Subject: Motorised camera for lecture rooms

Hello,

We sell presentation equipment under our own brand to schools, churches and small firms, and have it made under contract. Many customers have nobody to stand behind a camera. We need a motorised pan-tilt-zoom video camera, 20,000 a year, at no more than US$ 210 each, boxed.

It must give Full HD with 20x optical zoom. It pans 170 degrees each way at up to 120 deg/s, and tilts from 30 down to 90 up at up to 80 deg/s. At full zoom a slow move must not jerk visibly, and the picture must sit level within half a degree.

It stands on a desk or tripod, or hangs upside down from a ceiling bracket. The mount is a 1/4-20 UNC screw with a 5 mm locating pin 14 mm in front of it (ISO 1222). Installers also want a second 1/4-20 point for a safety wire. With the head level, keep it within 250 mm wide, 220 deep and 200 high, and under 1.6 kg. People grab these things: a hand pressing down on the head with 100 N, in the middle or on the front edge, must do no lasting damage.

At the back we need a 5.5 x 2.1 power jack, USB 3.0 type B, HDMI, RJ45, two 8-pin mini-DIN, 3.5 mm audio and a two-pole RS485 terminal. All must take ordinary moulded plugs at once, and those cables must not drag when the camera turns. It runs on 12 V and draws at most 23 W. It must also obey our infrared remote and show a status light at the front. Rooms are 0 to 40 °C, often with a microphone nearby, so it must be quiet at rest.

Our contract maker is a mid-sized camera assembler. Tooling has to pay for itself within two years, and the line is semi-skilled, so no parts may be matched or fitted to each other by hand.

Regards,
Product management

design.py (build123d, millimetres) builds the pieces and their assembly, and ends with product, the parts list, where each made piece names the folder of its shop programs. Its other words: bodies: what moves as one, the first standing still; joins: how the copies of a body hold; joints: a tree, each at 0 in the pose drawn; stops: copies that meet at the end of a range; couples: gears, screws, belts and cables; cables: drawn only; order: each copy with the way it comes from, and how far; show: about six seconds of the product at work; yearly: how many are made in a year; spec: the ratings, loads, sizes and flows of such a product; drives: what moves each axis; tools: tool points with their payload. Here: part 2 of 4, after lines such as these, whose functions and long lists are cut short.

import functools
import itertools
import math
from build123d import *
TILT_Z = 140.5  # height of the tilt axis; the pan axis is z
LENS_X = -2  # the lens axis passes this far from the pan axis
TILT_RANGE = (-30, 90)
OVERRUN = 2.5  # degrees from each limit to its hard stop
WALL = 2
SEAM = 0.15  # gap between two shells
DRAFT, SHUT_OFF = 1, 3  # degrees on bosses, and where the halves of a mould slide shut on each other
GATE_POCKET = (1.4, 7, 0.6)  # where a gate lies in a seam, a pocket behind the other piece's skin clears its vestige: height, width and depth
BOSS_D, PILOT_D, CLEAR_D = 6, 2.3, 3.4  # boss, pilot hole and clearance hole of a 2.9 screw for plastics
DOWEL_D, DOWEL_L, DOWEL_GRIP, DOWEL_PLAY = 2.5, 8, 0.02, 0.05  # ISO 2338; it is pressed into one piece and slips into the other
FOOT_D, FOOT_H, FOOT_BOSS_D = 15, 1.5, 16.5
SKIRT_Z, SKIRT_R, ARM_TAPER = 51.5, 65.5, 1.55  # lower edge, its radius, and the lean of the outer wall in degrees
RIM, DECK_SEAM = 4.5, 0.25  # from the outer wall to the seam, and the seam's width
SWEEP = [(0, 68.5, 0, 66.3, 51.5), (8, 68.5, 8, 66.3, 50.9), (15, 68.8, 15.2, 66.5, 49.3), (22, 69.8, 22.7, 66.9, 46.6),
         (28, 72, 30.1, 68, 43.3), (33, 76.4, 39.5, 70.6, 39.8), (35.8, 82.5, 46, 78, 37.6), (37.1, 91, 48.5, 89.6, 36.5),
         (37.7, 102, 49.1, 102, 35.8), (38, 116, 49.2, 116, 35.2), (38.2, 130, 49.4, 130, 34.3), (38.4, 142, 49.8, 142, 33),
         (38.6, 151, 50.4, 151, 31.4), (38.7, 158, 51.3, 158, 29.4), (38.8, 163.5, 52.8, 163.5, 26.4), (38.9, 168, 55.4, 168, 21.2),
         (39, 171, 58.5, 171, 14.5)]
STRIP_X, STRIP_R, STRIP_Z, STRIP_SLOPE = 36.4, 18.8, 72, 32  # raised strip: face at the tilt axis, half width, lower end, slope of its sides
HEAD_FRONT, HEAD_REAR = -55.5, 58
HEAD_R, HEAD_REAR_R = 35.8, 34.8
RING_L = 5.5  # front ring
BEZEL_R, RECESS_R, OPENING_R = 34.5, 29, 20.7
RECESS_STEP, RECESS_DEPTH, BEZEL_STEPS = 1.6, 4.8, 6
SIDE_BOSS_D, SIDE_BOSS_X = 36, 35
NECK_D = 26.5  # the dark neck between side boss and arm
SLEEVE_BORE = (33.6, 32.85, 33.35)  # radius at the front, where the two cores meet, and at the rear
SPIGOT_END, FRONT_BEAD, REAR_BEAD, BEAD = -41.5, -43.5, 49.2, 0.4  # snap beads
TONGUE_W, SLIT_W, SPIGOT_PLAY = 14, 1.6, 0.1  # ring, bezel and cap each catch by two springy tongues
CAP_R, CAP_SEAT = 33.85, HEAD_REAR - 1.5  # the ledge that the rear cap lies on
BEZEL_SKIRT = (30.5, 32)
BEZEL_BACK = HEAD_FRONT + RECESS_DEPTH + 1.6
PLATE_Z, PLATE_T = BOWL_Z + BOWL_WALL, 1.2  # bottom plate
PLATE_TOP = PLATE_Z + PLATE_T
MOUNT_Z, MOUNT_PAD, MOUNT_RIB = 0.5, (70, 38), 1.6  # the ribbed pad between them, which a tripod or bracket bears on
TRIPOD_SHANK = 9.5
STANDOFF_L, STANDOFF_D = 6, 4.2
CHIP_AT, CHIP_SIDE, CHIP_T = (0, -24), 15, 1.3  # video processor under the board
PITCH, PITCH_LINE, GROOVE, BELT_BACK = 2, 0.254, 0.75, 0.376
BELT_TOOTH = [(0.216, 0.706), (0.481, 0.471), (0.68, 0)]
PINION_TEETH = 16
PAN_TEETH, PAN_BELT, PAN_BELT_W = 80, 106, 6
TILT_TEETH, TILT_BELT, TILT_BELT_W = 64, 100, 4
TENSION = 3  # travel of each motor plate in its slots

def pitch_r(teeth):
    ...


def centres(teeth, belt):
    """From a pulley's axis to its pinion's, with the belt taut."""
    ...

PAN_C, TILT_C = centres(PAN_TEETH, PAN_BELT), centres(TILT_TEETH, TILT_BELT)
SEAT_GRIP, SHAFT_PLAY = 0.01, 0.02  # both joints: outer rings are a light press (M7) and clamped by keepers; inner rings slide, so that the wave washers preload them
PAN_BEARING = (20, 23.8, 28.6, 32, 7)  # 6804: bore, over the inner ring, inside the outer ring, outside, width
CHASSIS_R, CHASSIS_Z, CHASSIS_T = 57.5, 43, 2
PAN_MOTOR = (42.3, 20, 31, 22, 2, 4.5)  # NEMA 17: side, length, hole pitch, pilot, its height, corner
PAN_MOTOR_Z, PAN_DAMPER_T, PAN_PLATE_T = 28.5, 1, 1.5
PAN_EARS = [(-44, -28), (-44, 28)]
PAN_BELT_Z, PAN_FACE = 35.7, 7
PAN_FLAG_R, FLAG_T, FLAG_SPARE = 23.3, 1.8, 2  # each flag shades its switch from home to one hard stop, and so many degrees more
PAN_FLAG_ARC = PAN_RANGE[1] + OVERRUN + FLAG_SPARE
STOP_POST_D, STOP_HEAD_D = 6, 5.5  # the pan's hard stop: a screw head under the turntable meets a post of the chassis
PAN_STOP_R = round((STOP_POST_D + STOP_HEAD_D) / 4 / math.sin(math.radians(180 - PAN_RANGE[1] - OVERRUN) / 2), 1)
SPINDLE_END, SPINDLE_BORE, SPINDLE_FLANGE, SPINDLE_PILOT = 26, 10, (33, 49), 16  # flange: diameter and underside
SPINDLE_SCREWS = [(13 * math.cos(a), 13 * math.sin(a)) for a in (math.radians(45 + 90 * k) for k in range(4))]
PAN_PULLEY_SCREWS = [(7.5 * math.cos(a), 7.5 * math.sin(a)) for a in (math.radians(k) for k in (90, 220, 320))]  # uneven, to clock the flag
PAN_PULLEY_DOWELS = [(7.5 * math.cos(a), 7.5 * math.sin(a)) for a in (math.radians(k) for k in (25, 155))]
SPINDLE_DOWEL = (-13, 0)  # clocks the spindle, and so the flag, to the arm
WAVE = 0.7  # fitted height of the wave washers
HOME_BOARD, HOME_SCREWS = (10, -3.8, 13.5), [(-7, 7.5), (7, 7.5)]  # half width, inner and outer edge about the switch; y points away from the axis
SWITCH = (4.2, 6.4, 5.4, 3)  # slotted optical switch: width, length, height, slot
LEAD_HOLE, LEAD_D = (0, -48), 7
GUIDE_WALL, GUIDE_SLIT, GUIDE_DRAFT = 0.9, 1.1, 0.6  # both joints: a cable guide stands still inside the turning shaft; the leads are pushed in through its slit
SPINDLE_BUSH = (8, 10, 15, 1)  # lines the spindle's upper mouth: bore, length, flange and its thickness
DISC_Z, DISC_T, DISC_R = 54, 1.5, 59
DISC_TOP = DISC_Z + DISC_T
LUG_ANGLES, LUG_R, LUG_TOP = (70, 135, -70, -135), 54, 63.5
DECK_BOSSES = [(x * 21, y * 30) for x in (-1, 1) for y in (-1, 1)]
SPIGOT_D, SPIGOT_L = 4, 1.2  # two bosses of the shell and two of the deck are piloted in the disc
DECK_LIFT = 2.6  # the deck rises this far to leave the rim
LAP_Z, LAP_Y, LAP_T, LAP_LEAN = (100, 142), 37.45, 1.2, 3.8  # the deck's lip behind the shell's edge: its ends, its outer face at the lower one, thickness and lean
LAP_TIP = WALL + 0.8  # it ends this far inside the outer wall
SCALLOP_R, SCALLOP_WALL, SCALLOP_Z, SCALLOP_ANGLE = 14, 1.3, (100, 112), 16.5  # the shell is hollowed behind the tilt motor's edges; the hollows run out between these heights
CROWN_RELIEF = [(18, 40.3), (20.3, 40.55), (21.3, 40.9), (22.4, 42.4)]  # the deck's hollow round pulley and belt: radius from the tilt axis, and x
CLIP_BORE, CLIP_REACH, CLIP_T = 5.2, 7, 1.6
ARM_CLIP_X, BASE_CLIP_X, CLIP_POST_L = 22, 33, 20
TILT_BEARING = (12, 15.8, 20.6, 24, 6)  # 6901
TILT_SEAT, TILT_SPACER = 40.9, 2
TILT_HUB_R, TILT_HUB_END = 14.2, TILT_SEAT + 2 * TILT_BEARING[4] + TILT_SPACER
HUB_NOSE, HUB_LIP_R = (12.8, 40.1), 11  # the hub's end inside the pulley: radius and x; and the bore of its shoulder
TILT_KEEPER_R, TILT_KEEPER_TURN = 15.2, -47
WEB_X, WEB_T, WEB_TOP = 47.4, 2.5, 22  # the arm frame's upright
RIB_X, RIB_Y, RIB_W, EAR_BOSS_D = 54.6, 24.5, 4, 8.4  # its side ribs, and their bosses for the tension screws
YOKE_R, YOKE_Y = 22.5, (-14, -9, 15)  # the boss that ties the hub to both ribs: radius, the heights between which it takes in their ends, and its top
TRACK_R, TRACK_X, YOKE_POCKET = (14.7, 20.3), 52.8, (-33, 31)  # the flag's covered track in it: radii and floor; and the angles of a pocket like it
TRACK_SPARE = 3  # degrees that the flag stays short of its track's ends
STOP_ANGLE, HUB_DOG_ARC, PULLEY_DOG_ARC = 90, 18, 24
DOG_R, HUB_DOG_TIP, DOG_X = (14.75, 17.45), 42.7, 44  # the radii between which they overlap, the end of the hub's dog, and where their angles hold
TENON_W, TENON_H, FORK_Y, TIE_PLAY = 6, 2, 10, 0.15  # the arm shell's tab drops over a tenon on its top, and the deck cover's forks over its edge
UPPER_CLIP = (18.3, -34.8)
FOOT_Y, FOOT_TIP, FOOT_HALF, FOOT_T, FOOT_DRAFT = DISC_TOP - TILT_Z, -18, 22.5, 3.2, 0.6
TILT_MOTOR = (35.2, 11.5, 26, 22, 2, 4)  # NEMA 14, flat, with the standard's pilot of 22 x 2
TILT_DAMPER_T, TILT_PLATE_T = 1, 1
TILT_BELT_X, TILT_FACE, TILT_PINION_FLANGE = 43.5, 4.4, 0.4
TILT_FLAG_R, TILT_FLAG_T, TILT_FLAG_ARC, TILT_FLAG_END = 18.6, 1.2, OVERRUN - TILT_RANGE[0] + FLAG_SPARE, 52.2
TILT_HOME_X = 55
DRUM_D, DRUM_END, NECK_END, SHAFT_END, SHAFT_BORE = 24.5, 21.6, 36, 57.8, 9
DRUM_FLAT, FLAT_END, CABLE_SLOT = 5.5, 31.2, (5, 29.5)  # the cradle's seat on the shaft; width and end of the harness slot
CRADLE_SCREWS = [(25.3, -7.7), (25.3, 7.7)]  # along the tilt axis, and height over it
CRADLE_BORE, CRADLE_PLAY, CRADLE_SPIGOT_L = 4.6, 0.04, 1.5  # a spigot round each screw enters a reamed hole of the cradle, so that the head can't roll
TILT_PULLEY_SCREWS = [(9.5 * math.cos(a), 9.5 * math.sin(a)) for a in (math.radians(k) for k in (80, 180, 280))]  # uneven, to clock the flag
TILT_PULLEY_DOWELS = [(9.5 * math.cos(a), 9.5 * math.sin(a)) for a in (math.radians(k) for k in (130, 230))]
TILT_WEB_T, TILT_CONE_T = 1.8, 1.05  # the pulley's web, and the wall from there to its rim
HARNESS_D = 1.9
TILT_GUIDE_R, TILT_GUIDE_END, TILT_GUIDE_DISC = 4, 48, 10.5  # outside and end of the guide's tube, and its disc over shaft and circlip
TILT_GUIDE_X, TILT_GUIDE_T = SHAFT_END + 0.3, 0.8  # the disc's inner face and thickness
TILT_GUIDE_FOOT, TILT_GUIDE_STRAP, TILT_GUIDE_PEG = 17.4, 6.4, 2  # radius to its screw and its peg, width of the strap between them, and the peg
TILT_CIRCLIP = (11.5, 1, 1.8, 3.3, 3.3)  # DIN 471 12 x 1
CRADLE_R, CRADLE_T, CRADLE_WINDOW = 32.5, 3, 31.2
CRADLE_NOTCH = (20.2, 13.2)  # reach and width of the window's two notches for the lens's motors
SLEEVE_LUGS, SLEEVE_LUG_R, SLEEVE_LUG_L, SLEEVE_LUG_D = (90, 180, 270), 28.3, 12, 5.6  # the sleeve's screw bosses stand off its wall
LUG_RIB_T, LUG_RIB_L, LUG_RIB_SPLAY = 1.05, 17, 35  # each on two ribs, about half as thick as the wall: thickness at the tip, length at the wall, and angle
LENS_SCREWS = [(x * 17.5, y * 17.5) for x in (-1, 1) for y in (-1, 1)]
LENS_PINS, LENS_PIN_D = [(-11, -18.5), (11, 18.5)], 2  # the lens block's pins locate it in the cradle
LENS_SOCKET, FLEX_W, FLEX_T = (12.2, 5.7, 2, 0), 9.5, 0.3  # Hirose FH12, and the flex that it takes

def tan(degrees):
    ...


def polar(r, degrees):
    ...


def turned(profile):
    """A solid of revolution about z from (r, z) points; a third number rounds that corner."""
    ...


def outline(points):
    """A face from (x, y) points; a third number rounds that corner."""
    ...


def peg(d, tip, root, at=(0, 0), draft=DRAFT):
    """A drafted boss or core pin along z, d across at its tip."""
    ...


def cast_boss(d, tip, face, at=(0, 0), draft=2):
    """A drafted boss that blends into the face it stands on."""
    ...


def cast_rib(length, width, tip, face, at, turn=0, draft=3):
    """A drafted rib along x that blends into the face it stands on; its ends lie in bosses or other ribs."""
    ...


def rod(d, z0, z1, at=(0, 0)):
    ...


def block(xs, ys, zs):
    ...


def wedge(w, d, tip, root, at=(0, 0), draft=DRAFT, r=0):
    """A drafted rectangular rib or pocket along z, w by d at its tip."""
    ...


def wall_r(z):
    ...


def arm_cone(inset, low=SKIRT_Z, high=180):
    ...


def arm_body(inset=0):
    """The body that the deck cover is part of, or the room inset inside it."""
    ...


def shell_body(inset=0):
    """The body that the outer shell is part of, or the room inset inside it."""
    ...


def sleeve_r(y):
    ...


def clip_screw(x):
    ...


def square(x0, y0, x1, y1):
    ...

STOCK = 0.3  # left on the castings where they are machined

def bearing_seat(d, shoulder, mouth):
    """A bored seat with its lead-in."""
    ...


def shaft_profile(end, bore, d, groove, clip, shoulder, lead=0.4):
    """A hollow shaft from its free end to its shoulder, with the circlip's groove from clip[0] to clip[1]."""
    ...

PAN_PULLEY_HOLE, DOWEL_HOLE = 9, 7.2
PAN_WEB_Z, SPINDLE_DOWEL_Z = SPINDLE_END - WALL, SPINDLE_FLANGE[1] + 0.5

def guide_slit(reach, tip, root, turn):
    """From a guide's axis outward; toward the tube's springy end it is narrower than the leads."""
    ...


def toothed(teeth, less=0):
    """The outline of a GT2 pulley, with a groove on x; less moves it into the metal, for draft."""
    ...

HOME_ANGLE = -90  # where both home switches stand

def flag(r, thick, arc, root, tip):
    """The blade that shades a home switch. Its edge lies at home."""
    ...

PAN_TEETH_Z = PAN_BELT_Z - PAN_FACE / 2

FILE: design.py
def make_pan_pulley():
    low, rim, top = PAN_WEB_Z, PAN_FLAG_R - FLAG_T / 2 - 0.1, PAN_TEETH_Z + PAN_FACE
    flange, spigot = pitch_r(PAN_TEETH) + 1, PAN_BEARING[0] / 2 + 0.07
    with BuildPart() as pulley:
        add(turned([(0, low), (rim + 1.6, low, 1.5), (rim + 1.9, PAN_TEETH_Z - 1.2), (flange, PAN_TEETH_Z - 1.2), (flange, PAN_TEETH_Z), (0, PAN_TEETH_Z)]))
        with BuildSketch(Plane.XY.offset(PAN_TEETH_Z)):
            add(toothed(PAN_TEETH))
        extrude(amount=PAN_FACE)
        add(turned([(0, low), (SPINDLE_BORE / 2 - 0.2, low), (SPINDLE_BORE / 2 - 0.2, SPINDLE_END), (spigot, SPINDLE_END), (spigot, SPINDLE_END + 1.7), (spigot + 0.4, SPINDLE_END + 2.1),
                    (spigot + 1.5, SPINDLE_END + 2.1), (spigot + 1.6, SPINDLE_END), (rim - 0.25, SPINDLE_END, 0.8), (rim, top), (0, top)]), mode=Mode.SUBTRACT)
        add([rod(2.9, low, SPINDLE_END, at) for at in PAN_PULLEY_SCREWS], mode=Mode.SUBTRACT)
        add([rod(DOWEL_D + DOWEL_PLAY, low, SPINDLE_END, at) for at in PAN_PULLEY_DOWELS], mode=Mode.SUBTRACT)
        add(flag(PAN_FLAG_R, FLAG_T, PAN_FLAG_ARC, top, CHASSIS_Z - 0.5))
    return pulley.part


def grid(pitch):
    return [(x * pitch / 2, y * pitch / 2) for x in (-1, 1) for y in (-1, 1)]


def motor_plate(motor, ear, thickness):
    """A motor's plate, with two slotted ears to tension the belt; the slots run along x."""
    half, (x, y) = motor[0] / 2 + 0.4, ear
    with BuildPart() as plate:
        with BuildSketch():
            side = [(-half, half, 3), (x - 6.5, half, 1), (x - 6.5, y + 4.5, 3), (x + 6.5, y + 4.5, 3), (x + 6.5, half, 1), (half, half, 3)]
            add(outline(side + [(u, -v, r) for u, v, r in side[::-1]]))
            Circle(motor[3] / 2 + 0.1, mode=Mode.SUBTRACT)
            with Locations(*grid(motor[2])):
                Circle(CLEAR_D / 2, mode=Mode.SUBTRACT)
            with Locations((x, y), (x, -y)):
                SlotCenterToCenter(TENSION, CLEAR_D, mode=Mode.SUBTRACT)
        extrude(amount=thickness)
    return plate.part


def make_pan_motor_plate():
    return motor_plate(PAN_MOTOR, (PAN_C + PAN_EARS[1][0], PAN_EARS[1][1]), PAN_PLATE_T)


def make_tilt_motor_plate():
    return motor_plate(TILT_MOTOR, (0, RIB_Y), TILT_PLATE_T)


def damper(motor, thickness):
    with BuildPart() as sheet:
        with BuildSketch():
            RectangleRounded(motor[0] + 0.6, motor[0] + 0.6, 3)
            Circle(motor[3] / 2 + 0.5, mode=Mode.SUBTRACT)
            with Locations(*grid(motor[2])):
                Circle(CLEAR_D / 2, mode=Mode.SUBTRACT)
        extrude(amount=thickness)
    return sheet.part


def make_pan_damper():
    return damper(PAN_MOTOR, PAN_DAMPER_T)


def make_tilt_damper():
    return damper(TILT_MOTOR, TILT_DAMPER_T)


# ================================================================ turntable and arm
LUG_AT = [polar(LUG_R, a) for a in LUG_ANGLES]
SHELL_PILOTS, DECK_PILOTS = LUG_AT[::2], DECK_BOSSES[2:]  # the pair of each that is nearest the arm


def make_turntable_disc():
    with BuildPart() as disc:
        with BuildSketch():
            Circle(DISC_R)
            Circle(SPINDLE_PILOT / 2 + 0.1, mode=Mode.SUBTRACT)
            with Locations(*SPINDLE_SCREWS, *LUG_AT, *DECK_BOSSES):
                Circle(CLEAR_D / 2, mode=Mode.SUBTRACT)
            for datum, other in (SHELL_PILOTS, DECK_PILOTS):  # a hole and a slot
                with Locations(datum):
                    Circle(SPIGOT_D / 2 + SPIGOT_PLAY / 2, mode=Mode.SUBTRACT)
                with Locations(other):
                    SlotCenterToCenter(0.6, SPIGOT_D + SPIGOT_PLAY, rotation=90, mode=Mode.SUBTRACT)
            with Locations(SPINDLE_DOWEL):
                Circle(DOWEL_D / 2 + 0.1, mode=Mode.SUBTRACT)
            with Locations(clip_screw(ARM_CLIP_X)):
                Circle(2, mode=Mode.SUBTRACT)
            with Locations((0, -PAN_STOP_R)):
                Circle(STANDOFF_D / 2, mode=Mode.SUBTRACT)
        extrude(amount=DISC_T)
    return disc.part


def lug_ribs(top):
    """The ribs that tie the screw bosses to the turntable's rim."""
    return [Rot(0, 0, angle) * wedge(10, 1.2, DISC_TOP + 0.5, 70, (LUG_R + 6.5, 0), 0.5) & block((-70, 70), (-70, 70), (50, top)) for angle in LUG_ANGLES]


TAB_Z, TAB_TOP, WEB_MIDDLE = TILT_Z + WEB_TOP + 0.3, TILT_Z + WEB_TOP + 1.9, WEB_X + WEB_T / 2


def tab_ribs(top):
    """The ribs that carry the shell's tab, under the arm's top."""
    return [wedge(12, 1.2, TAB_Z - 2.5, 172, (WEB_X + 10.5, side * 5), 0.5) & block((0, 70), (-70, 70), (150, top)) for side in (-1, 1)]


def spigot(at):
    return Pos(*at) * turned([(0, DISC_TOP - SPIGOT_L), (SPIGOT_D / 2 - 0.3, DISC_TOP - SPIGOT_L), (SPIGOT_D / 2, DISC_TOP - SPIGOT_L + 0.3), (SPIGOT_D / 2, DISC_TOP), (0, DISC_TOP)])


def scallops():
    """The two hollows in the shell's wall that clear the tilt motor."""
    full, end = (z - SKIRT_Z for z in SCALLOP_Z)
    hollow = turned([(0, -2), (SCALLOP_R, -2), (SCALLOP_R, full), (SCALLOP_R - 1, end), (0, end)])
    return [Rot(0, 0, side * SCALLOP_ANGLE) * Pos(SKIRT_R - SCALLOP_WALL - SCALLOP_R, 0, SKIRT_Z) * Rot(0, -ARM_TAPER, 180) * hollow for side in (-1, 1)]


DECK_EDGE_Z = SWEEP[0][1] - WALL - 1.7  # just under the deck's edge


def rim_pocket():
    """It faces the deck cover's gate, under the rim's edge."""
    high, wide, deep = GATE_POCKET
    return wedge(2 * deep, wide, DECK_EDGE_Z + high, DECK_EDGE_Z - 1, (RIM - wall_r(DECK_EDGE_Z), 0), 5)


def make_arm_shell():
    with BuildPart() as shell:
        add(shell_body())
        add(shell_body(WALL) - lug_ribs(70) - tab_ribs(172), mode=Mode.SUBTRACT)
        add([*scallops(), rim_pocket()], mode=Mode.SUBTRACT)
        add(arm_cone(RIM, 40) - lug_ribs(LUG_TOP) - tab_ribs(TAB_TOP), mode=Mode.SUBTRACT)
        add(wedge(11, 11.8, TAB_Z, TAB_TOP, (WEB_X + 3.5, 0), r=1))
        add(wedge(WEB_T + 2 * TIE_PLAY, TENON_W + 0.8, TAB_TOP, TAB_Z, (WEB_MIDDLE, 0), 8), mode=Mode.SUBTRACT)
        add([peg(BOSS_D, DISC_TOP, LUG_TOP, at) for at in LUG_AT] + [spigot(at) for at in SHELL_PILOTS])
        add([peg(PILOT_D - 0.15, LUG_TOP, DISC_Z, at, 0.5) for at in LUG_AT], mode=Mode.SUBTRACT)
    return shell.part


def deck_bosses():
    """The deck's screw bosses, and the two forks under the arm's top."""
    edge = TILT_Z + WEB_TOP
    with BuildPart() as bosses:
        add([peg(BOSS_D - 0.2, DISC_TOP, 72, at) for at in DECK_BOSSES] + [spigot(at) for at in DECK_PILOTS])
        add([wedge(15, 1.2, edge - DECK_LIFT + 0.7, 172, (WEB_X, side * FORK_Y), 0.5) for side in (-1, 1)])
        add(wedge(WEB_T + 2 * TIE_PLAY, 4 * FORK_Y, edge + 0.4, edge - DECK_LIFT, (WEB_MIDDLE, 0), 6), mode=Mode.SUBTRACT)
        add(arm_body(WALL / 2), mode=Mode.INTERSECT)
        add([peg(PILOT_D - 0.2, 66, DISC_Z, at, 0.5) for at in DECK_BOSSES], mode=Mode.SUBTRACT)
    return bosses.part


def neck_opening(start=25):
    """The hole for the tilt shaft, longer downward so that the deck can be lifted out of the rim."""
    with BuildPart() as opening:
        with BuildSketch(Plane.YZ.offset(start)):
            with Locations((0, TILT_Z - DECK_LIFT / 2)):
                SlotCenterToCenter(DECK_LIFT, NECK_D + 2.6, rotation=90)
        extrude(amount=STRIP_X + 3 - start)
    return opening.part


def lap_slabs(width, top, start):
    """Two leaning slabs, from the inner faces of the deck's lips outward."""
    inner = [(LAP_Y - LAP_T - (z - LAP_Z[0]) * tan(LAP_LEAN), z) for z in (LAP_Z[0], top)]
    with BuildPart() as slabs:
        with BuildSketch(Plane.YZ.offset(start)):
            for side in (-1, 1):
                add(outline([(side * y, z) for y, z in inner] + [(side * (y + width), z) for y, z in inner[::-1]]))
        extrude(amount=30)
    return slabs.part


@functools.cache
def deck_hollow():
    """The room under the deck cover; the wall thickens toward its lips, and thins round the pulley."""
    with BuildPart() as hollow:
        add(arm_body(WALL))
        add(lap_slabs(10, 175, STRIP_X), mode=Mode.SUBTRACT)
        add(Pos(0, 0, TILT_Z) * Rot(0, 90, 0) * turned([(0, CROWN_RELIEF[0][1] - 1), *CROWN_RELIEF, (CROWN_RELIEF[-1][0], WEB_X), (0, WEB_X)]))
    return hollow.part


def deck_lips():
    return lap_slabs(LAP_T, LAP_Z[1], WEB_X - 3) & arm_cone(LAP_TIP)


def make_deck_cover():
    with BuildPart() as deck:
        add(arm_body() & arm_cone(RIM + DECK_SEAM, 40))
        add([deck_hollow(), neck_opening()], mode=Mode.SUBTRACT)
        add([deck_bosses(), deck_lips()])
    return deck.part


TILT_KEEPER_SCREWS, TILT_KEEPER_HOLE = [polar(side * TILT_KEEPER_R, TILT_KEEPER_TURN) for side in (-1, 1)], 6
TILT_GUIDE_TURN = TILT_KEEPER_TURN + 90
TILT_GUIDE_SCREW, TILT_GUIDE_PIN = (polar(side * TILT_GUIDE_FOOT, TILT_GUIDE_TURN) for side in (1, -1))
UPPER_CLIP_SCREW = (UPPER_CLIP[0] - CLIP_REACH, UPPER_CLIP[1])
TILT_HOME_SCREWS = [(-x, -TILT_FLAG_R - y) for x, y in HOME_SCREWS]
TILT_EARS = [(-RIB_Y, -TILT_C), (RIB_Y, -TILT_C)]


def foot_top(x):
    """Height of the top of the frame's foot over the table, x from the pan axis."""
    return DISC_TOP + FOOT_T - (WEB_X - x) * tan(FOOT_DRAFT)


def frame_yoke():
    """The boss behind the web that carries the hub's moment into the side ribs."""
    back, reach, (low, knee, top) = WEB_X + WEB_T, RIB_Y + RIB_W / 2 + 0.2, YOKE_Y
    side = [(reach, low), (reach, knee), (YOKE_R - 2, top)]
    with BuildPart() as yoke:
        with BuildSketch(Plane.XY.offset(back)) as plan:
            Circle(YOKE_R + 0.2)
            Rectangle(2 * reach, 2 * reach, align=(Align.CENTER, Align.MAX), mode=Mode.INTERSECT)
            add(outline(side + [(-x, y) for x, y in side[::-1]]))
            fillet(plan.vertices().filter_by(lambda v: abs(v.X) > 1), 1.5)
        extrude(amount=RIB_X - back, taper=2)
    return yoke.part


def track(start, end):
    """A curved pocket in the yoke, cored from the pulley's side; its ends lie at these angles on its floor."""
    (inner, outer), lean = TRACK_R, math.degrees((TRACK_X - WEB_X) * tan(2) / TILT_FLAG_R)
    with BuildPart() as pocket:
        with BuildSketch(Plane.XY.offset(WEB_X)) as mouth:
            Circle(outer)
            Circle(inner, mode=Mode.SUBTRACT)
            Polygon((0, 0), *(polar(2 * outer, start - lean + k * (end - start + 2 * lean) / 3) for k in range(4)), align=None, mode=Mode.INTERSECT)
            for r, corner in zip(TRACK_R, (3, 1)):
                fillet([mouth.vertices().sort_by_distance((*polar(r, a), 0))[0] for a in (start, end)], corner)
        extrude(amount=TRACK_X - WEB_X, taper=2)
        fillet(pocket.edges().group_by(Axis.Z)[-1], 0.5)
    return pocket.part


def dog(radii, start, end, root, tip):
    """A drafted sector of a ring about the tilt axis; its flanks lie at these angles at DOG_X."""
    lean = math.degrees(abs(DOG_X - root) * tan(2) / (sum(DOG_R) / 2))
    with BuildPart() as sector:
        with BuildSketch(Plane.XY.offset(root)) as plan:
            Circle(radii[1])
            Circle(radii[0], mode=Mode.SUBTRACT)
            Polygon((0, 0), polar(2 * radii[1], start - lean), polar(2 * radii[1], end + lean), align=None, mode=Mode.INTERSECT)
            fillet(plan.vertices(), 0.4)
        extrude(amount=tip - root, taper=2)
    return sector.part


HUB_DOG = (STOP_ANGLE - HUB_DOG_ARC / 2, STOP_ANGLE + HUB_DOG_ARC / 2)


def hub_front():
    """The half of the hub that stands inside the pulley, with its dog."""
    with BuildPart() as hub:
        add(turned([(0, HUB_NOSE[1]), HUB_NOSE, (TILT_HUB_R, TILT_SEAT + 0.2), (TILT_HUB_R + 0.2, WEB_X), (0, WEB_X)]))
        add(dog((TILT_HUB_R - 1, DOG_R[1]), *HUB_DOG, WEB_X, HUB_DOG_TIP))
        fillet(hub.edges(Select.NEW).filter_by(lambda edge: (edge @ 0.5).Z < WEB_X - 0.1), 0.5)
    return hub.part


def switch_window():
    return wedge(SWITCH[0] + 1, SWITCH[1] + 2, WEB_X, RIB_X, (0, -TILT_FLAG_R - 0.7), SHUT_OFF, r=0.8)

def frame_casting():
    """The arm frame as it leaves the die."""
    back, seat, low = WEB_X + WEB_T, TILT_BEARING[3] / 2, FOOT_Y - 1
    with BuildPart() as frame:
        with BuildSketch(Plane.XY.offset(WEB_X)):
            side = [(30, low), (30, -35, 20), (26, WEB_TOP, 18), (TENON_W / 2, WEB_TOP), (TENON_W / 2, WEB_TOP + TENON_H, 0.8)]
            add(outline(side + [(-p[0], *p[1:]) for p in side[::-1]]))
        extrude(amount=WEB_T)
        add(wedge(37.4, -TILT_C + 20 - FOOT_Y - FOOT_T, WEB_X, back, (0, (FOOT_Y + FOOT_T - TILT_C + 20) / 2), 2, r=1.5), mode=Mode.SUBTRACT)  # window for the motor and the cables
        for x, high in ((WEB_X, 10), (FOOT_TIP, 1.5)):  # the foot, a channel
            less = (WEB_X - x) * tan(FOOT_DRAFT)
            floor, half = FOOT_Y + FOOT_T - less, FOOT_HALF - less
            side = [(half, low + less), (half, floor + high), (FOOT_HALF - 3.2 + less, floor + high), (FOOT_HALF - 3.2 + less, floor, 0.8)]
            with BuildSketch(Plane.XY.offset(x)):
                add(outline(side + [(-p[0], *p[1:]) for p in side[::-1]]))
        loft(ruled=True)
        add([hub_front(), frame_yoke()])
        add([peg(2 * TILT_HUB_R - 0.2, TILT_HUB_END + STOCK, RIB_X, draft=3), *(peg(5.2, TILT_HUB_END + STOCK, RIB_X, at, 3) for at in TILT_KEEPER_SCREWS)])
        for side in (-1, 1):
            add([cast_rib(YOKE_Y[0] - FOOT_Y, RIB_W, RIB_X, back, (side * RIB_Y, (FOOT_Y + YOKE_Y[0]) / 2 + 2), 90), wedge(RIB_W + 2, 2.4, RIB_X, back, (side * RIB_Y, FOOT_Y + 1.5), 3)])
        add(wedge(2 * RIB_Y, 2.4, RIB_X, back, (0, FOOT_Y + 1.5), 3))
        add([cast_boss(EAR_BOSS_D, RIB_X, back, at) for at in TILT_EARS])
        add(peg(6.2, WEB_X - 1.2, WEB_X, UPPER_CLIP_SCREW, 3))
        add([cast_boss(4.4, TILT_HOME_X, back, at) for at in TILT_HOME_SCREWS])
        add(track(HOME_ANGLE - TILT_FLAG_ARC - TILT_RANGE[1] - OVERRUN - TRACK_SPARE, HOME_ANGLE - TILT_RANGE[0] + OVERRUN + TRACK_SPARE), mode=Mode.SUBTRACT)
        add([track(*YOKE_POCKET), switch_window()], mode=Mode.SUBTRACT)
        add(turned([(0, 40), (HUB_LIP_R, 40), (HUB_LIP_R + 0.1, TILT_SEAT + STOCK), (seat - 0.65, TILT_SEAT + STOCK), (seat - STOCK, 56), (0, 56)]), mode=Mode.SUBTRACT)
    return frame.part


def make_arm_frame():
    upright = Plane((0, FOOT_Y, 0), x_dir=(0, 0, 1), z_dir=(0, 1, 0))  # x and y as on the base
    with BuildPart() as frame:
        add(frame_casting())
        add([rod(40, TILT_HUB_END, 60), bearing_seat(TILT_BEARING[3] - SEAT_GRIP, TILT_SEAT, TILT_HUB_END), block((-40, 40), (FOOT_Y - 3, FOOT_Y), (-30, 60))], mode=Mode.SUBTRACT)
        add([rod(2.5, TILT_HUB_END - TILT_KEEPER_HOLE, TILT_HUB_END, at) for at in [*TILT_KEEPER_SCREWS, TILT_GUIDE_SCREW]], mode=Mode.SUBTRACT)
        add(rod(TILT_GUIDE_PEG + DOWEL_PLAY, TRACK_X - 1, RIB_X, TILT_GUIDE_PIN), mode=Mode.SUBTRACT)
        for d, spots in ((2, TILT_HOME_SCREWS), (3, [*TILT_EARS, UPPER_CLIP_SCREW])):
            add([rod(d, WEB_X - 2, 60, at) for at in spots], mode=Mode.SUBTRACT)
        for d, spots in ((SPINDLE_PILOT, [(0, 0)]), (CLEAR_D, SPINDLE_SCREWS), (DOWEL_D + DOWEL_PLAY, [SPINDLE_DOWEL]), (3, [clip_screw(ARM_CLIP_X)])):
            add([upright * rod(d, 0, FOOT_T, at) for at in spots], mode=Mode.SUBTRACT)
    return frame.part


TILT_GROOVE = (TILT_HUB_END + WAVE + TILT_CIRCLIP[1], TILT_HUB_END + WAVE - 0.1)
SHAFT_PILOT, PULLEY_BORE, SHAFT_LEAD = 14, 14.2, 0.2
SHAFT_PROFILE = shaft_profile(SHAFT_END, SHAFT_BORE, TILT_BEARING[0] - SHAFT_PLAY, TILT_CIRCLIP[0], TILT_GROOVE, TILT_SEAT, SHAFT_LEAD) + [
    (SHAFT_PILOT / 2 - 0.3, TILT_SEAT), (SHAFT_PILOT / 2, TILT_SEAT - 0.3), (SHAFT_PILOT / 2, NECK_END), (NECK_D / 2, NECK_END), (NECK_D / 2, SIDE_BOSS_X + 0.05), (DRUM_D / 2, SIDE_BOSS_X + 0.05),
    (DRUM_D / 2, DRUM_END + 0.4), (DRUM_D / 2 - 0.4, DRUM_END), (SHAFT_BORE / 2 + 0.4, DRUM_END), (SHAFT_BORE / 2, DRUM_END + 0.4), (SHAFT_BORE / 2, SHAFT_END - 0.4)]
TILT_PULLEY_HOLE, CRADLE_HOLE = 7.6, 9


def make_tilt_shaft():
    wide, end = CABLE_SLOT
    with BuildPart() as shaft:
        add(turned(SHAFT_PROFILE))
        add(block((DRUM_FLAT, 20), (-20, 20), (0, FLAT_END)), mode=Mode.SUBTRACT)
        with BuildSketch(Plane.YZ):  # the harness leaves the bore here
            with Locations((0, end - 10)):
                SlotOverall(20, wide, rotation=90)
        extrude(amount=DRUM_FLAT, mode=Mode.SUBTRACT)
        for along, up in CRADLE_SCREWS:
            on_flat = Plane((DRUM_FLAT, up, along), z_dir=(1, 0, 0))
            add(on_flat * rod(CRADLE_BORE - CRADLE_PLAY, 0, CRADLE_SPIGOT_L))
            add(on_flat * rod(3, -CRADLE_HOLE, CRADLE_SPIGOT_L), mode=Mode.SUBTRACT)
        add([rod(DOWEL_D - DOWEL_GRIP, NECK_END - DOWEL_HOLE, NECK_END, at) for at in TILT_PULLEY_DOWELS], mode=Mode.SUBTRACT)
        add([rod(2.5, NECK_END - TILT_PULLEY_HOLE, NECK_END, at) for at in TILT_PULLEY_SCREWS], mode=Mode.SUBTRACT)
    return shaft.part


TILT_TEETH_X = TILT_BELT_X - TILT_FACE / 2


def pulley_casting():
    """The tilt pulley as it leaves the die, with its teeth, its flag and its two dogs."""
    floor, end, rim = NECK_END + TILT_WEB_T, TILT_TEETH_X + TILT_FACE, TILT_FLAG_R - TILT_FLAG_T / 2 - 0.05
    neck, pilot, lean = NECK_D / 2, PULLEY_BORE / 2, TILT_FACE / 2 * tan(DRAFT)
    up, down = HUB_DOG[1] + TILT_RANGE[1] + OVERRUN, HUB_DOG[0] + TILT_RANGE[0] - OVERRUN  # the dogs' working flanks
    with BuildPart() as room:
        add(turned([(0, NECK_END), (pilot + 0.3, NECK_END), (pilot, NECK_END + 0.3), (pilot, floor), (neck - TILT_CONE_T - 0.05, floor, 0.3), (neck - TILT_CONE_T, floor + 1.3),
                    (rim - 0.15, TILT_TEETH_X + 0.95, 0.5), (rim, end), (0, end)]))
        add([dog((DOG_R[0], rim + 2), start, start + PULLEY_DOG_ARC, floor + 2.2, end) for start in (up, down - PULLEY_DOG_ARC)], mode=Mode.SUBTRACT)
    with BuildPart() as pulley:
        for z, less in ((TILT_TEETH_X, -lean), (end, lean)):
            with BuildSketch(Plane.XY.offset(z)):
                add(toothed(TILT_TEETH, less))
        loft(ruled=True)
        add(turned([(0, NECK_END), (neck - 0.1, NECK_END), (neck, floor + 0.7, 0.8), (rim + 0.3, TILT_TEETH_X), (0, TILT_TEETH_X)]))
        add([room.part, *(rod(2.9, NECK_END, floor, at) for at in TILT_PULLEY_SCREWS)], mode=Mode.SUBTRACT)
        add(flag(TILT_FLAG_R, TILT_FLAG_T, TILT_FLAG_ARC, end, TILT_FLAG_END))
    return pulley.part


def make_tilt_pulley():
    with BuildPart() as pulley:
        add(pulley_casting())
        add([rod(DOWEL_D + DOWEL_PLAY, NECK_END, NECK_END + TILT_WEB_T, at) for at in TILT_PULLEY_DOWELS], mode=Mode.SUBTRACT)
    return pulley.part


TILT_GUIDE_FACE, TILT_GUIDE_SEAT = TILT_GUIDE_X + TILT_GUIDE_T, RIB_X + 1


def make_tilt_cable_guide():
    """It stands on the yoke and bridges the keeper. The harness runs through its tube, over its rounded lip, and down between two ribs."""
    bore, lean, step, reach = TILT_GUIDE_R - GUIDE_WALL, (TILT_GUIDE_X - TILT_GUIDE_END) * tan(GUIDE_DRAFT), TILT_HUB_R + 0.05, TILT_GUIDE_FOOT + TILT_GUIDE_STRAP / 2
    knee, slope = TILT_GUIDE_DISC + 1.5, 1.2
    with BuildPart() as guide:
        add(turned([(bore, TILT_GUIDE_END, 0.4), (TILT_GUIDE_R, TILT_GUIDE_END, 0.4), (TILT_GUIDE_R + lean, TILT_GUIDE_X, 0.3), (knee, TILT_GUIDE_X), (step - 0.05, TILT_GUIDE_X - slope), (step, RIB_X),
                    (reach + 1, RIB_X), (reach + 1, TILT_GUIDE_SEAT), (step + TILT_GUIDE_T, TILT_GUIDE_SEAT), (step + TILT_GUIDE_T - 0.05, TILT_GUIDE_FACE - slope - 0.3), (knee + 0.2, TILT_GUIDE_FACE), (bore + lean, TILT_GUIDE_FACE, 1.2)]))
        with BuildSketch(Plane.XY.offset(TILT_GUIDE_END - 1)) as plan:
            Circle(TILT_GUIDE_DISC)
            SlotOverall(2 * reach, TILT_GUIDE_STRAP, rotation=TILT_GUIDE_TURN)
            fillet(plan.vertices().filter_by(lambda v: abs(math.hypot(v.X, v.Y) - TILT_GUIDE_DISC) < 0.01 and abs(v.Y) > 1), 1)
            with Locations(TILT_GUIDE_SCREW):
                Circle(2.6 / 2, mode=Mode.SUBTRACT)
        extrude(amount=TILT_GUIDE_FACE - TILT_GUIDE_END + 2, mode=Mode.INTERSECT)
        add(guide_slit(reach, TILT_GUIDE_END, TILT_GUIDE_FACE, TILT_GUIDE_TURN + 90), mode=Mode.SUBTRACT)
        add([wedge(TILT_GUIDE_T, 4.5, TILT_GUIDE_FACE + HARNESS_D - 0.3, TILT_GUIDE_FACE, (side * (HARNESS_D + TILT_GUIDE_T + 0.06) / 2, 2.8 - TILT_GUIDE_DISC)) for side in (-1, 1)])
        r, tip = TILT_GUIDE_PEG / 2, TRACK_X + 0.1
        add(Pos(*TILT_GUIDE_PIN) * turned([(0, tip), (r - 0.3, tip), (r, tip + 0.3), (r, RIB_X), (0, RIB_X)]))
    return guide.part


# ================================================================ head
SLEEVE_FRONT = HEAD_FRONT + RING_L + SEAM
SLEEVE_SCREWS = [polar(SLEEVE_LUG_R, a) for a in SLEEVE_LUGS]
HUB_SCREWS = [(x - LENS_X, y) for x, y in CRADLE_SCREWS]


def bore_r(z):
    """The sleeve's inside at z."""
    front, middle, rear = SLEEVE_BORE
    end, r = (SLEEVE_FRONT, front) if z < DRUM_FLAT else (HEAD_REAR, rear)
    return middle + (r - middle) * (z - DRUM_FLAT) / (end - DRUM_FLAT)


def bead(z, less=0):
    """A snap groove in the sleeve's bore, from front to rear; less makes the bead that lies in it."""
    return [(bore_r(z + dz) + out - less, z + dz) for dz, out in ((-1.2, 0), (-0.4, BEAD), (0.4, BEAD), (1.2, 0))]


def slits(root, end):
    """The four slits that free two tongues, on +x and -x, in a spigot."""
    return [wedge(8, SLIT_W, root, end, (x * (BEZEL_SKIRT[1] - 0.5), y * (TONGUE_W + SLIT_W) / 2), SHUT_OFF) for x in (-1, 1) for y in (-1, 1)]


def catches(profile):
    """A bead that runs over the two tongues only."""
    return turned(profile) & block((-40, 40), (-(TONGUE_W + SLIT_W) / 2, (TONGUE_W + SLIT_W) / 2), (-60, 60))


def sleeve_catches(z):
    """The tongues' beads that lie in the sleeve's groove at z."""
    return catches([*bead(z, 0.05), (bore_r(z) - 0.5, z + 1.9), (bore_r(z) - 0.5, z - 1.9)])


def lug_rib():
    """A rib along x from a boss's middle to the wall; it grows longer toward the wall."""
    with BuildPart() as rib:
        add(wedge(7, LUG_RIB_T, DRUM_FLAT - LUG_RIB_L, DRUM_FLAT, (5, 0), 0.5))
        with BuildSketch(Plane.XZ):
            add(outline([(0, DRUM_FLAT - SLEEVE_LUG_L), (SLEEVE_LUG_D / 2 + 0.1, DRUM_FLAT - SLEEVE_LUG_L), (SLEEVE_LUG_D + 0.8, DRUM_FLAT - LUG_RIB_L), (0, DRUM_FLAT - LUG_RIB_L)]))
        extrude(amount=LUG_RIB_T, both=True, mode=Mode.SUBTRACT)
    return rib.part


def sleeve_lugs():
    with BuildPart() as lugs:
        for angle, at in zip(SLEEVE_LUGS, SLEEVE_SCREWS):
            add([peg(SLEEVE_LUG_D, DRUM_FLAT - SLEEVE_LUG_L, DRUM_FLAT, at, 0.5), *(Pos(*at) * Rot(0, 0, angle + side * LUG_RIB_SPLAY) * lug_rib() for side in (-1, 1))])
            add(peg(PILOT_D - 0.15, DRUM_FLAT - SLEEVE_LUG_L, DRUM_FLAT, at, 0.5), mode=Mode.SUBTRACT)
        add(rod(2 * SLEEVE_BORE[0], DRUM_FLAT - LUG_RIB_L, DRUM_FLAT), mode=Mode.INTERSECT)
    return lugs.part


def side_opening(reach=40):
    return Rot(0, 90, 0) * rod(DRUM_D + 0.6, 28, reach)


def sleeve_tube():
    """The sleeve without its side opening."""
    with BuildPart() as sleeve:
        add(turned([(sleeve_r(SLEEVE_FRONT), SLEEVE_FRONT), (HEAD_REAR_R, HEAD_REAR, 0.6), (CAP_R + 0.02, HEAD_REAR), (CAP_R, CAP_SEAT), (bore_r(CAP_SEAT), CAP_SEAT), *bead(REAR_BEAD)[::-1],
                    (bore_r(DRUM_FLAT), DRUM_FLAT), *bead(FRONT_BEAD)[::-1], (bore_r(SLEEVE_FRONT), SLEEVE_FRONT)]))
        add(sleeve_lugs())
    return sleeve.part


def make_head_sleeve():
    with BuildPart() as sleeve:
        add(sleeve_tube())
        add(side_opening(), mode=Mode.SUBTRACT)
    return sleeve.part


RING_BACK, BEZEL_SEAT, CAP_MOUTH = HEAD_FRONT + RING_L, HEAD_FRONT + WALL, REAR_BEAD - 2.5
RING_SLITS, BEZEL_SLITS, CAP_SLITS = (RING_BACK, SPIGOT_END + 1), (BEZEL_BACK - 2, SPIGOT_END + 3), (HEAD_REAR - WALL - 1, CAP_MOUTH - 1)
QUARTER = Rot(0, 0, 90)


def ring_pockets():
    """One of the two faces the sleeve's gate, whichever way up the ring goes in."""
    high, wide, deep = GATE_POCKET
    pocket = turned([(SLEEVE_BORE[0], RING_BACK - deep), (SLEEVE_BORE[0] + high, RING_BACK - deep), (SLEEVE_BORE[0] + high + 0.05, RING_BACK), (SLEEVE_BORE[0] - 0.1, RING_BACK)])
    return pocket & wedge(wide, 2 * HEAD_R, RING_BACK - deep, RING_BACK, draft=5)


def make_front_ring():
    """Its tongues lie left and right, where the bezel's skirt locks them from inside."""
    inner, tip = BEZEL_SKIRT[1] + SPIGOT_PLAY, bore_r(SPIGOT_END) - SPIGOT_PLAY
    with BuildPart() as ring:
        add(turned([(BEZEL_R + 0.05, HEAD_FRONT), (HEAD_R - 0.08, HEAD_FRONT, 0.5), (HEAD_R, RING_BACK), (bore_r(RING_BACK) - SPIGOT_PLAY, RING_BACK), (tip, SPIGOT_END - 0.4),
                    (tip - 0.3, SPIGOT_END), (inner, SPIGOT_END), (inner + 0.12, BEZEL_SEAT + 0.5), (inner + 0.6, BEZEL_SEAT), (BEZEL_R, BEZEL_SEAT)]))
        add(sleeve_catches(FRONT_BEAD))
        add([*slits(*RING_SLITS), ring_pockets()], mode=Mode.SUBTRACT)
    return ring.part


def make_bezel():
    """Its tongues lie above and below; they are pressed in from behind to free it."""
    (inner, outer), ledge, end = BEZEL_SKIRT, SPIGOT_END + 0.15, SPIGOT_END + 2.4
    run, drop = (RECESS_R - 0.4 - OPENING_R) / (BEZEL_STEPS + 1), (RECESS_DEPTH - RECESS_STEP) / BEZEL_STEPS
    steps = [(RECESS_R - 0.4 - (k + part) * run, HEAD_FRONT + RECESS_STEP + k * drop) for k in range(BEZEL_STEPS + 1) for part in (0.25 * bool(k), 1)]
    crest = outer + SPIGOT_PLAY + BEAD
    with BuildPart() as bezel:
        add(turned([(BEZEL_R - 0.1, HEAD_FRONT), (RECESS_R, HEAD_FRONT, 0.3), *steps, (OPENING_R + 0.1, BEZEL_BACK), (24.2, BEZEL_BACK), (29.2, BEZEL_BACK - 2.8),
                    (inner - 0.15, BEZEL_BACK - 2.8, 0.5), (inner, end), (outer - 0.4, end), (outer - 0.14, end - 0.4), (outer, BEZEL_SEAT), (BEZEL_R - 0.07, BEZEL_SEAT)]))
        add(QUARTER * catches([(outer - 0.6, ledge), (crest, ledge), (crest, ledge + 0.6), (outer - 0.6, end - 0.2)]))
        add([QUARTER * slit for slit in slits(*BEZEL_SLITS)], mode=Mode.SUBTRACT)
    return bezel.part


def make_rear_cap():
    root, tip = bore_r(CAP_SEAT) - SPIGOT_PLAY, bore_r(CAP_MOUTH) - 2 * SPIGOT_PLAY
    with BuildPart() as cap:
        add(turned([(0, HEAD_REAR), (CAP_R - 0.15, HEAD_REAR, 0.3), (CAP_R - 0.1, CAP_SEAT), (root, CAP_SEAT), (tip, CAP_MOUTH + 0.4), (tip - 0.3, CAP_MOUTH),
                    (tip - 1.3, CAP_MOUTH), (tip - 1.4, HEAD_REAR - WALL, 0.8), (0, HEAD_REAR - WALL)]))
        add(sleeve_catches(REAR_BEAD))
        add(slits(*CAP_SLITS), mode=Mode.SUBTRACT)
        with BuildSketch(Plane.XY.offset(HEAD_REAR)):  # a hook pulls the cap off by this slot
            with Locations((0, tip - 3.8)):
                SlotOverall(6, SLIT_W)
        extrude(amount=-WALL, mode=Mode.SUBTRACT)
    return cap.part


def side_boss_body():
    return turned([(0, 25), (SIDE_BOSS_D / 2 + 0.1, 25), (SIDE_BOSS_D / 2 - 0.1, SIDE_BOSS_X, 1), (0, SIDE_BOSS_X)])


def saddle():
    """The sleeve's outside, as the side boss lies on it."""
    return Plane((0, 0, LENS_X), x_dir=(0, 0, 1), z_dir=(1, 0, 0)) * turned([(0, -30), (sleeve_r(-30) + 0.05, -30), (sleeve_r(30) + 0.05, 30), (0, 30)])


def make_side_boss():
    with BuildPart() as boss:
        add(side_boss_body())
        add([peg(SIDE_BOSS_D - 3.4, SIDE_BOSS_X - 1.4, 20), rod(DRUM_D + 0.2, 20, 40), saddle()], mode=Mode.SUBTRACT)
    return boss.part


CRADLE_HOLES = [(CLEAR_D, SLEEVE_SCREWS), (2.4, LENS_SCREWS)]  # diameter and places
CRADLE_FITS = [(CRADLE_BORE, HUB_SCREWS), (LENS_PIN_D + DOWEL_PLAY, LENS_PINS)]


def cradle_blank():
    """The lens cradle as it leaves the die."""
    reach, wide = CRADLE_NOTCH
    with BuildPart() as blank:
        with BuildSketch() as window:
            RectangleRounded(CRADLE_WINDOW, CRADLE_WINDOW, 4)
            Rectangle(reach, wide, align=(Align.MAX, Align.CENTER))
            Rectangle(wide, reach, align=(Align.CENTER, Align.MIN))
            fillet(window.vertices().filter_by(lambda v: min(abs(v.X), abs(v.Y)) < wide / 2 + 0.1), 1.5)
        with BuildSketch() as flat:
            Circle(CRADLE_R)
            with Locations((CRADLE_R, 0)):  # notch for the harness
                SlotOverall(16, CABLE_SLOT[0], mode=Mode.SUBTRACT)
            fillet(flat.vertices().group_by(Axis.X)[-1], 1.5)
            add(window.sketch, mode=Mode.SUBTRACT)
        extrude(flat.sketch, amount=CRADLE_T)
    return blank.part


def make_lens_cradle():
    with BuildPart() as cradle:
        add(cradle_blank())
        for d, spots in CRADLE_HOLES + CRADLE_FITS:
            add([rod(d, 0, CRADLE_T, at) for at in spots], mode=Mode.SUBTRACT)
    return cradle.part


def make_dust_ring():
    with BuildPart() as ring:
        with BuildSketch():
            Circle(24)
            Circle(OPENING_R, mode=Mode.SUBTRACT)
        extrude(amount=2.4)
    return ring.part


# ================================================================ bought parts
HEADS = {"ISO7380": {2.5: (4.7, 1.4), 3: (5.7, 1.65)}, "ISO7045": {2: (4, 1.6), 3: (5.6, 2.4)}, "ISO4762": {3: (STOP_HEAD_D, 3)}, "TAPPING": {2.2: (4.2, 1.8), 2.9: (5.5, 2.4)}}


@functools.cache
def make_screw(name):
    standard, size = name.split()
    d, length = map(float, size.lstrip("M").split("x"))
    wide, high = HEADS[standard][d]
    tip = (0.1 * d, 0.8 * d) if standard == "TAPPING" else (0.38 * d, 0.12 * d)
    with BuildPart() as screw:
        with BuildSketch(Plane.XZ):
            with BuildLine():
                rim = {"ISO7380": 0.15, "ISO4762": 0.9}.get(standard, 0.42) * high
                crown = {"ISO7380": 0.2, "ISO4762": 0.45}.get(standard, 0.29) * wide
                Polyline((crown, high), (0, high), (0, -length), (tip[0], -length), (d / 2, tip[1] - length), (d / 2, 0), (wide / 2, 0), (wide / 2, rim))
                RadiusArc((wide / 2, rim), (crown, high), -0.5 * wide)
            make_face()
        revolve(axis=Axis.Z)
        with BuildSketch(Plane.XY.offset(high)):
            if standard in ("ISO7380", "ISO4762"):
                RegularPolygon(0.32 * d, 6, major_radius=False)
            else:
                Rectangle(0.5 * wide, 0.12 * wide)
                Rectangle(0.12 * wide, 0.5 * wide)
        extrude(amount=-0.6 * high, mode=Mode.SUBTRACT)
    return screw.part


def ring(bore, outside, z0, z1):
    return turned(square(bore / 2, z0, outside / 2, z1))


def make_dowel():
    r = DOWEL_D / 2
    return turned([(0, 0), (r - 0.25, 0), (r, 0.25), (r, DOWEL_L - 0.25), (r - 0.25, DOWEL_L), (0, DOWEL_L)])


def make_inner_ring(bearing):
    r, w = bearing[0] / 2, bearing[4]
    return turned([(r, 0, 0.3), (bearing[1] / 2, 0), (bearing[1] / 2, w), (r, w, 0.3)])


def make_outer_ring(bearing):
    """With its balls and shields."""
    _, inner, land, outside, w = bearing
    return turned([(outside / 2, 0, 0.3), (outside / 2, w, 0.3), (land / 2, w), (land / 2, w - 0.3), (inner / 2 + 0.05, w - 0.3), (inner / 2 + 0.05, 0.3), (land / 2, 0.3), (land / 2, 0)])


def make_wave_washer(bearing):
    return ring(bearing[0] + 0.2, bearing[1] + 0.8, 0, WAVE)


def make_circlip(groove, thick, back, lug, gap):
    inner, across = groove / 2, gap / 2 + lug / 2
    with BuildPart() as clip:
        with BuildSketch():
            with Locations((0, 0.2 * back)):
                Circle(inner + 0.8 * back)
            with Locations((-across, -0.6 * inner), (across, -0.6 * inner)):
                Rectangle(lug, inner + lug, align=(Align.CENTER, Align.MAX))
            Circle(inner + lug, mode=Mode.INTERSECT)
            Circle(inner, mode=Mode.SUBTRACT)
            Rectangle(gap, inner + 2 * lug, align=(Align.CENTER, Align.MAX), mode=Mode.SUBTRACT)
            down = math.sqrt((inner + lug / 2) ** 2 - across**2)
            with Locations((-across, -down), (across, -down)):
                Circle(lug / 4, mode=Mode.SUBTRACT)
        extrude(amount=thick)
    return clip.part


MOTOR_HOLE = 4


def motor_slice(motor, top, bottom, corner):
    with BuildPart() as piece:
        add(block((-motor[0] / 2, motor[0] / 2), (-motor[0] / 2, motor[0] / 2), (bottom, top)))
        chamfer(piece.edges().filter_by(Axis.Z), corner)
    return piece.part


def make_motor_caps(motor):
    """The two end caps of a stepper; its face lies on z = 0."""
    _, length, pitch, pilot, high, corner = motor
    with BuildPart() as caps:
        add([motor_slice(motor, 0, -4.5, corner), motor_slice(motor, -0.75 * length, -length, corner), rod(pilot, 0, high)])
        add([rod(5.2, -4, high), *(rod(3, -MOTOR_HOLE, 0, at) for at in grid(pitch))], mode=Mode.SUBTRACT)
    return caps.part


def make_motor_stator(motor):
    return motor_slice(motor, -4.5, -0.75 * motor[1], motor[5] + 1)


def make_pan_motor_shaft():
    with BuildPart() as shaft:
        add(turned([(0, -3.8), (2.5, -3.8), (2.5, 21.7), (2.2, 22), (0, 22)]))
        add(block((-3, 3), (2, 3), (7, 22)), mode=Mode.SUBTRACT)
    return shaft.part


def pinion_teeth(middle, face, flange):
    with BuildPart() as pinion:
        with BuildSketch(Plane.XY.offset(middle)):
            add(toothed(PINION_TEETH))
        extrude(amount=face / 2, both=True)
        add([rod(13, middle + k * face / 2, middle + k * (face / 2 + flange)) for k in (-1, 1)])
    return pinion.part


PINION_HUB = PAN_FACE / 2 + 1


def make_pan_pinion():
    """The belt's middle lies on z = 0."""
    with BuildPart() as pinion:
        add([pinion_teeth(0, PAN_FACE, 1), rod(13, PINION_HUB, PINION_HUB + 6)])
        add([rod(5, -10, 20), Pos(0, 0, PINION_HUB + 3) * Rot(-90, 0, 0) * rod(3, 0, 7)], mode=Mode.SUBTRACT)
    return pinion.part


def make_set_screw():
    with BuildPart() as screw:
        add(rod(3, -4, 0))
        with BuildSketch():
            RegularPolygon(0.75, 6, major_radius=False)
        extrude(amount=-2, mode=Mode.SUBTRACT)
    return screw.part


TILT_MOTOR_X = WEB_X + TILT_DAMPER_T


def make_tilt_motor_shaft():
    """With the pinion that the motor's maker presses on."""
    middle = TILT_MOTOR_X - TILT_BELT_X
    with BuildPart() as shaft:
        add([rod(5, -3.8, middle), pinion_teeth(middle, TILT_FACE, TILT_PINION_FLANGE)])
    return shaft.part


def make_belt(teeth, belt, width):
    """Round the pulley at the origin and the pinion on -x."""
    r1, r2, c = pitch_r(teeth), pitch_r(PINION_TEETH), centres(teeth, belt)
    a = math.asin((r1 - r2) / c)
    wrap, run = r1 * (math.pi / 2 + a), c * math.cos(a)

    def spot(s, out):
        s %= belt * PITCH
        if s > belt * PITCH / 2:
            x, y = spot(belt * PITCH - s, out)
            return x, -y
        if s < wrap:
            return polar(r1 + out, math.degrees(s / r1))
        if s < wrap + run:
            return -(r1 + out) * math.sin(a) - (s - wrap) * math.cos(a), (r1 + out) * math.cos(a) - (s - wrap) * math.sin(a)
        x, y = polar(r2 + out, 90 + math.degrees(a + (s - wrap - run) / r2))
        return x - c, y

    half = [(u, -PITCH_LINE - deep) for u, deep in BELT_TOOTH]
    with BuildPart() as loop:
        with BuildSketch():
            with BuildLine():
                ends = [spot(s, BELT_BACK) for s in (-wrap, 0, wrap, wrap + run, belt * PITCH / 2, -wrap - run)]
                ThreePointArc(*ends[:3])
                Line(*ends[2:4])
                ThreePointArc(*ends[3:])
                Line(ends[5], ends[0])
            make_face()
            Polygon(*[spot(k * PITCH + u, out) for k in range(belt) for u, out in [(-u, out) for u, out in half[::-1]] + half], align=None, mode=Mode.SUBTRACT)
        extrude(amount=width / 2, both=True)
    return loop.part


POST_AF, POST_STUD, POST_DEPTH, POST_UNDERCUT = 5.5, 6, 6, 0.75


def make_post(length):
    """A male-female M3 standoff; it seats on z = 0, and its stud points down."""
    with BuildPart() as post:
        add(rod(1.18 * POST_AF, 0, length))
        chamfer(post.edges().filter_by(GeomType.CIRCLE), 0.08 * POST_AF)
        with BuildSketch():
            RegularPolygon(POST_AF / 2, 6, major_radius=False, rotation=30)
        extrude(amount=length, mode=Mode.INTERSECT)
        add(rod(3, length - POST_DEPTH, length), mode=Mode.SUBTRACT)
        add([rod(2.35, -POST_UNDERCUT, 0), rod(3, -POST_STUD, -POST_UNDERCUT)])
        chamfer(post.edges().group_by(Axis.Z)[0], 0.3)
    return post.part


def make_clinch_nut():
    return turned([(1.5, -0.9), (STANDOFF_D / 2, -0.9), (STANDOFF_D / 2, 0), (3.15, 0), (3.15, 1.5), (1.5, 1.5)])


TRIPOD_LOW = MOUNT_Z - PLATE_TOP  # the mount is drawn against the nut itself, so that no plastic lies in the clamp


def make_tripod_nut():
    """1/4-20 UNC, ISO 1222; its flange lies on z = 0, and its knurled collar bites into the plate."""
    knurl = TRIPOD_SHANK / 2 + 0.045
    return turned([(0, 3.2), (3.175, 3.2), (3.175, TRIPOD_LOW + 0.4), (3.6, TRIPOD_LOW), (TRIPOD_SHANK / 2 - 0.3, TRIPOD_LOW), (TRIPOD_SHANK / 2, TRIPOD_LOW + 0.3),
                   (TRIPOD_SHANK / 2, -PLATE_T - 0.3), (knurl, -PLATE_T), (knurl, 0), (6.5, 0), (6.5, 3.8), (0, 3.8)])


def make_foot():
    return turned([(0, 0), (FOOT_D / 2, 0), (FOOT_D / 2 - 0.4, -FOOT_H, 0.8), (0, -FOOT_H)])

def make_grommet():
    """Its groove starts on z = 0."""
    r = LEAD_D / 2
    return turned([(2.4, -1, 0.4), (r + 1.2, -1, 0.4), (r + 1.2, 0), (r, 0), (r, CHASSIS_T), (r + 1.2, CHASSIS_T), (r + 1.2, CHASSIS_T + 1, 0.4), (2.4, CHASSIS_T + 1, 0.4)])


def make_spindle_bush():
    """Its flange lies on z = 0."""
    bore, length, flange, thick = SPINDLE_BUSH
    outside = SPINDLE_BORE / 2
    return turned([(bore / 2, thick - length), (outside - 0.45, thick - length), (outside, thick - length + 0.8), (outside, 0), (flange / 2, 0), (flange / 2, thick, 0.2), (bore / 2 + 0.3, thick), (bore / 2, thick - 0.3)])


def make_cable_clip():
    """The cables run along x through its loop; the screw stands on +y."""
    r = CLIP_BORE / 2 + CLIP_T / 2
    with BuildPart() as clip:
        with BuildSketch(Plane.YZ):
            with Locations((0, r)):
                Circle(r)
            Rectangle(CLIP_REACH + 3.2, CLIP_T, align=Align.MIN)
            with Locations((0, r)):
                Circle(CLIP_BORE / 2, mode=Mode.SUBTRACT)
        extrude(amount=3, both=True)
        add(rod(3.2, 0, CLIP_T, (0, CLIP_REACH)), mode=Mode.SUBTRACT)
    return clip.part


def make_plug(width, depth, height, overhang):
    """A keyed side-entry header, whose wires leave toward +x."""
    with BuildPart() as plug:
        add([block((-depth / 2, depth / 2), (-width / 2, width / 2), (0, height)), block((0, depth / 2 + overhang), (0.6 - width / 2, width / 2 - 0.6), (0.3, height - 0.3))])
    return plug.part


def make_lens_socket():
    """A socket with a flip lock for the lens's flat flex, which leaves toward +x."""
    width, depth, height, _ = LENS_SOCKET
    with BuildPart() as socket:
        add(block((-depth / 2, depth / 2), (-width / 2, width / 2), (0, height)))
        add(block((0, depth / 2), (-FLEX_W / 2, FLEX_W / 2), (height / 2 - FLEX_T / 2, height / 2 + FLEX_T / 2)), mode=Mode.SUBTRACT)
    return socket.part


def make_home_switch():
    """It hangs under its board."""
    w, length, high, slot = SWITCH
    with BuildPart() as switch:
        add(block((-w / 2, w / 2), (-length / 2, length / 2), (-high, 0)))
        add(block((-w, w), (-slot / 2, slot / 2), (-high, -1.4)), mode=Mode.SUBTRACT)
    return switch.part


def make_receiver():
    """It hangs under its board and looks to -y."""
    with BuildPart() as receiver:
        add(block((-2.5, 2.5), (-1.4, 1.4), (-12, 0)))
        with Locations((0, -1.4, -9.6)):
            Sphere(2)
    return receiver.part


def make_status_led():
    """It stands on its board, under the light pipe."""
    with BuildPart() as led:
        add(block((-1.75, 1.75), (-1.4, 1.4), (0, 1.9)))
    return led.part


def make_image_sensor():
    """It sits on its board's front, inside the lens block's rear bore."""
    with BuildPart() as sensor:
        add([block((-6, 6), (-4.65, 4.65), (-1, 0)), block((-5.2, 5.2), (-3.9, 3.9), (-1.6, -1))])
    return sensor.part


def make_processor():
    """It hangs under the main board."""
    half = CHIP_SIDE / 2
    with BuildPart() as chip:
        add([block((-half, half), (-half, half), (-CHIP_T, -0.3)), block((0.4 - half, half - 0.4), (0.4 - half, half - 0.4), (-0.3, 0))])
    return chip.part
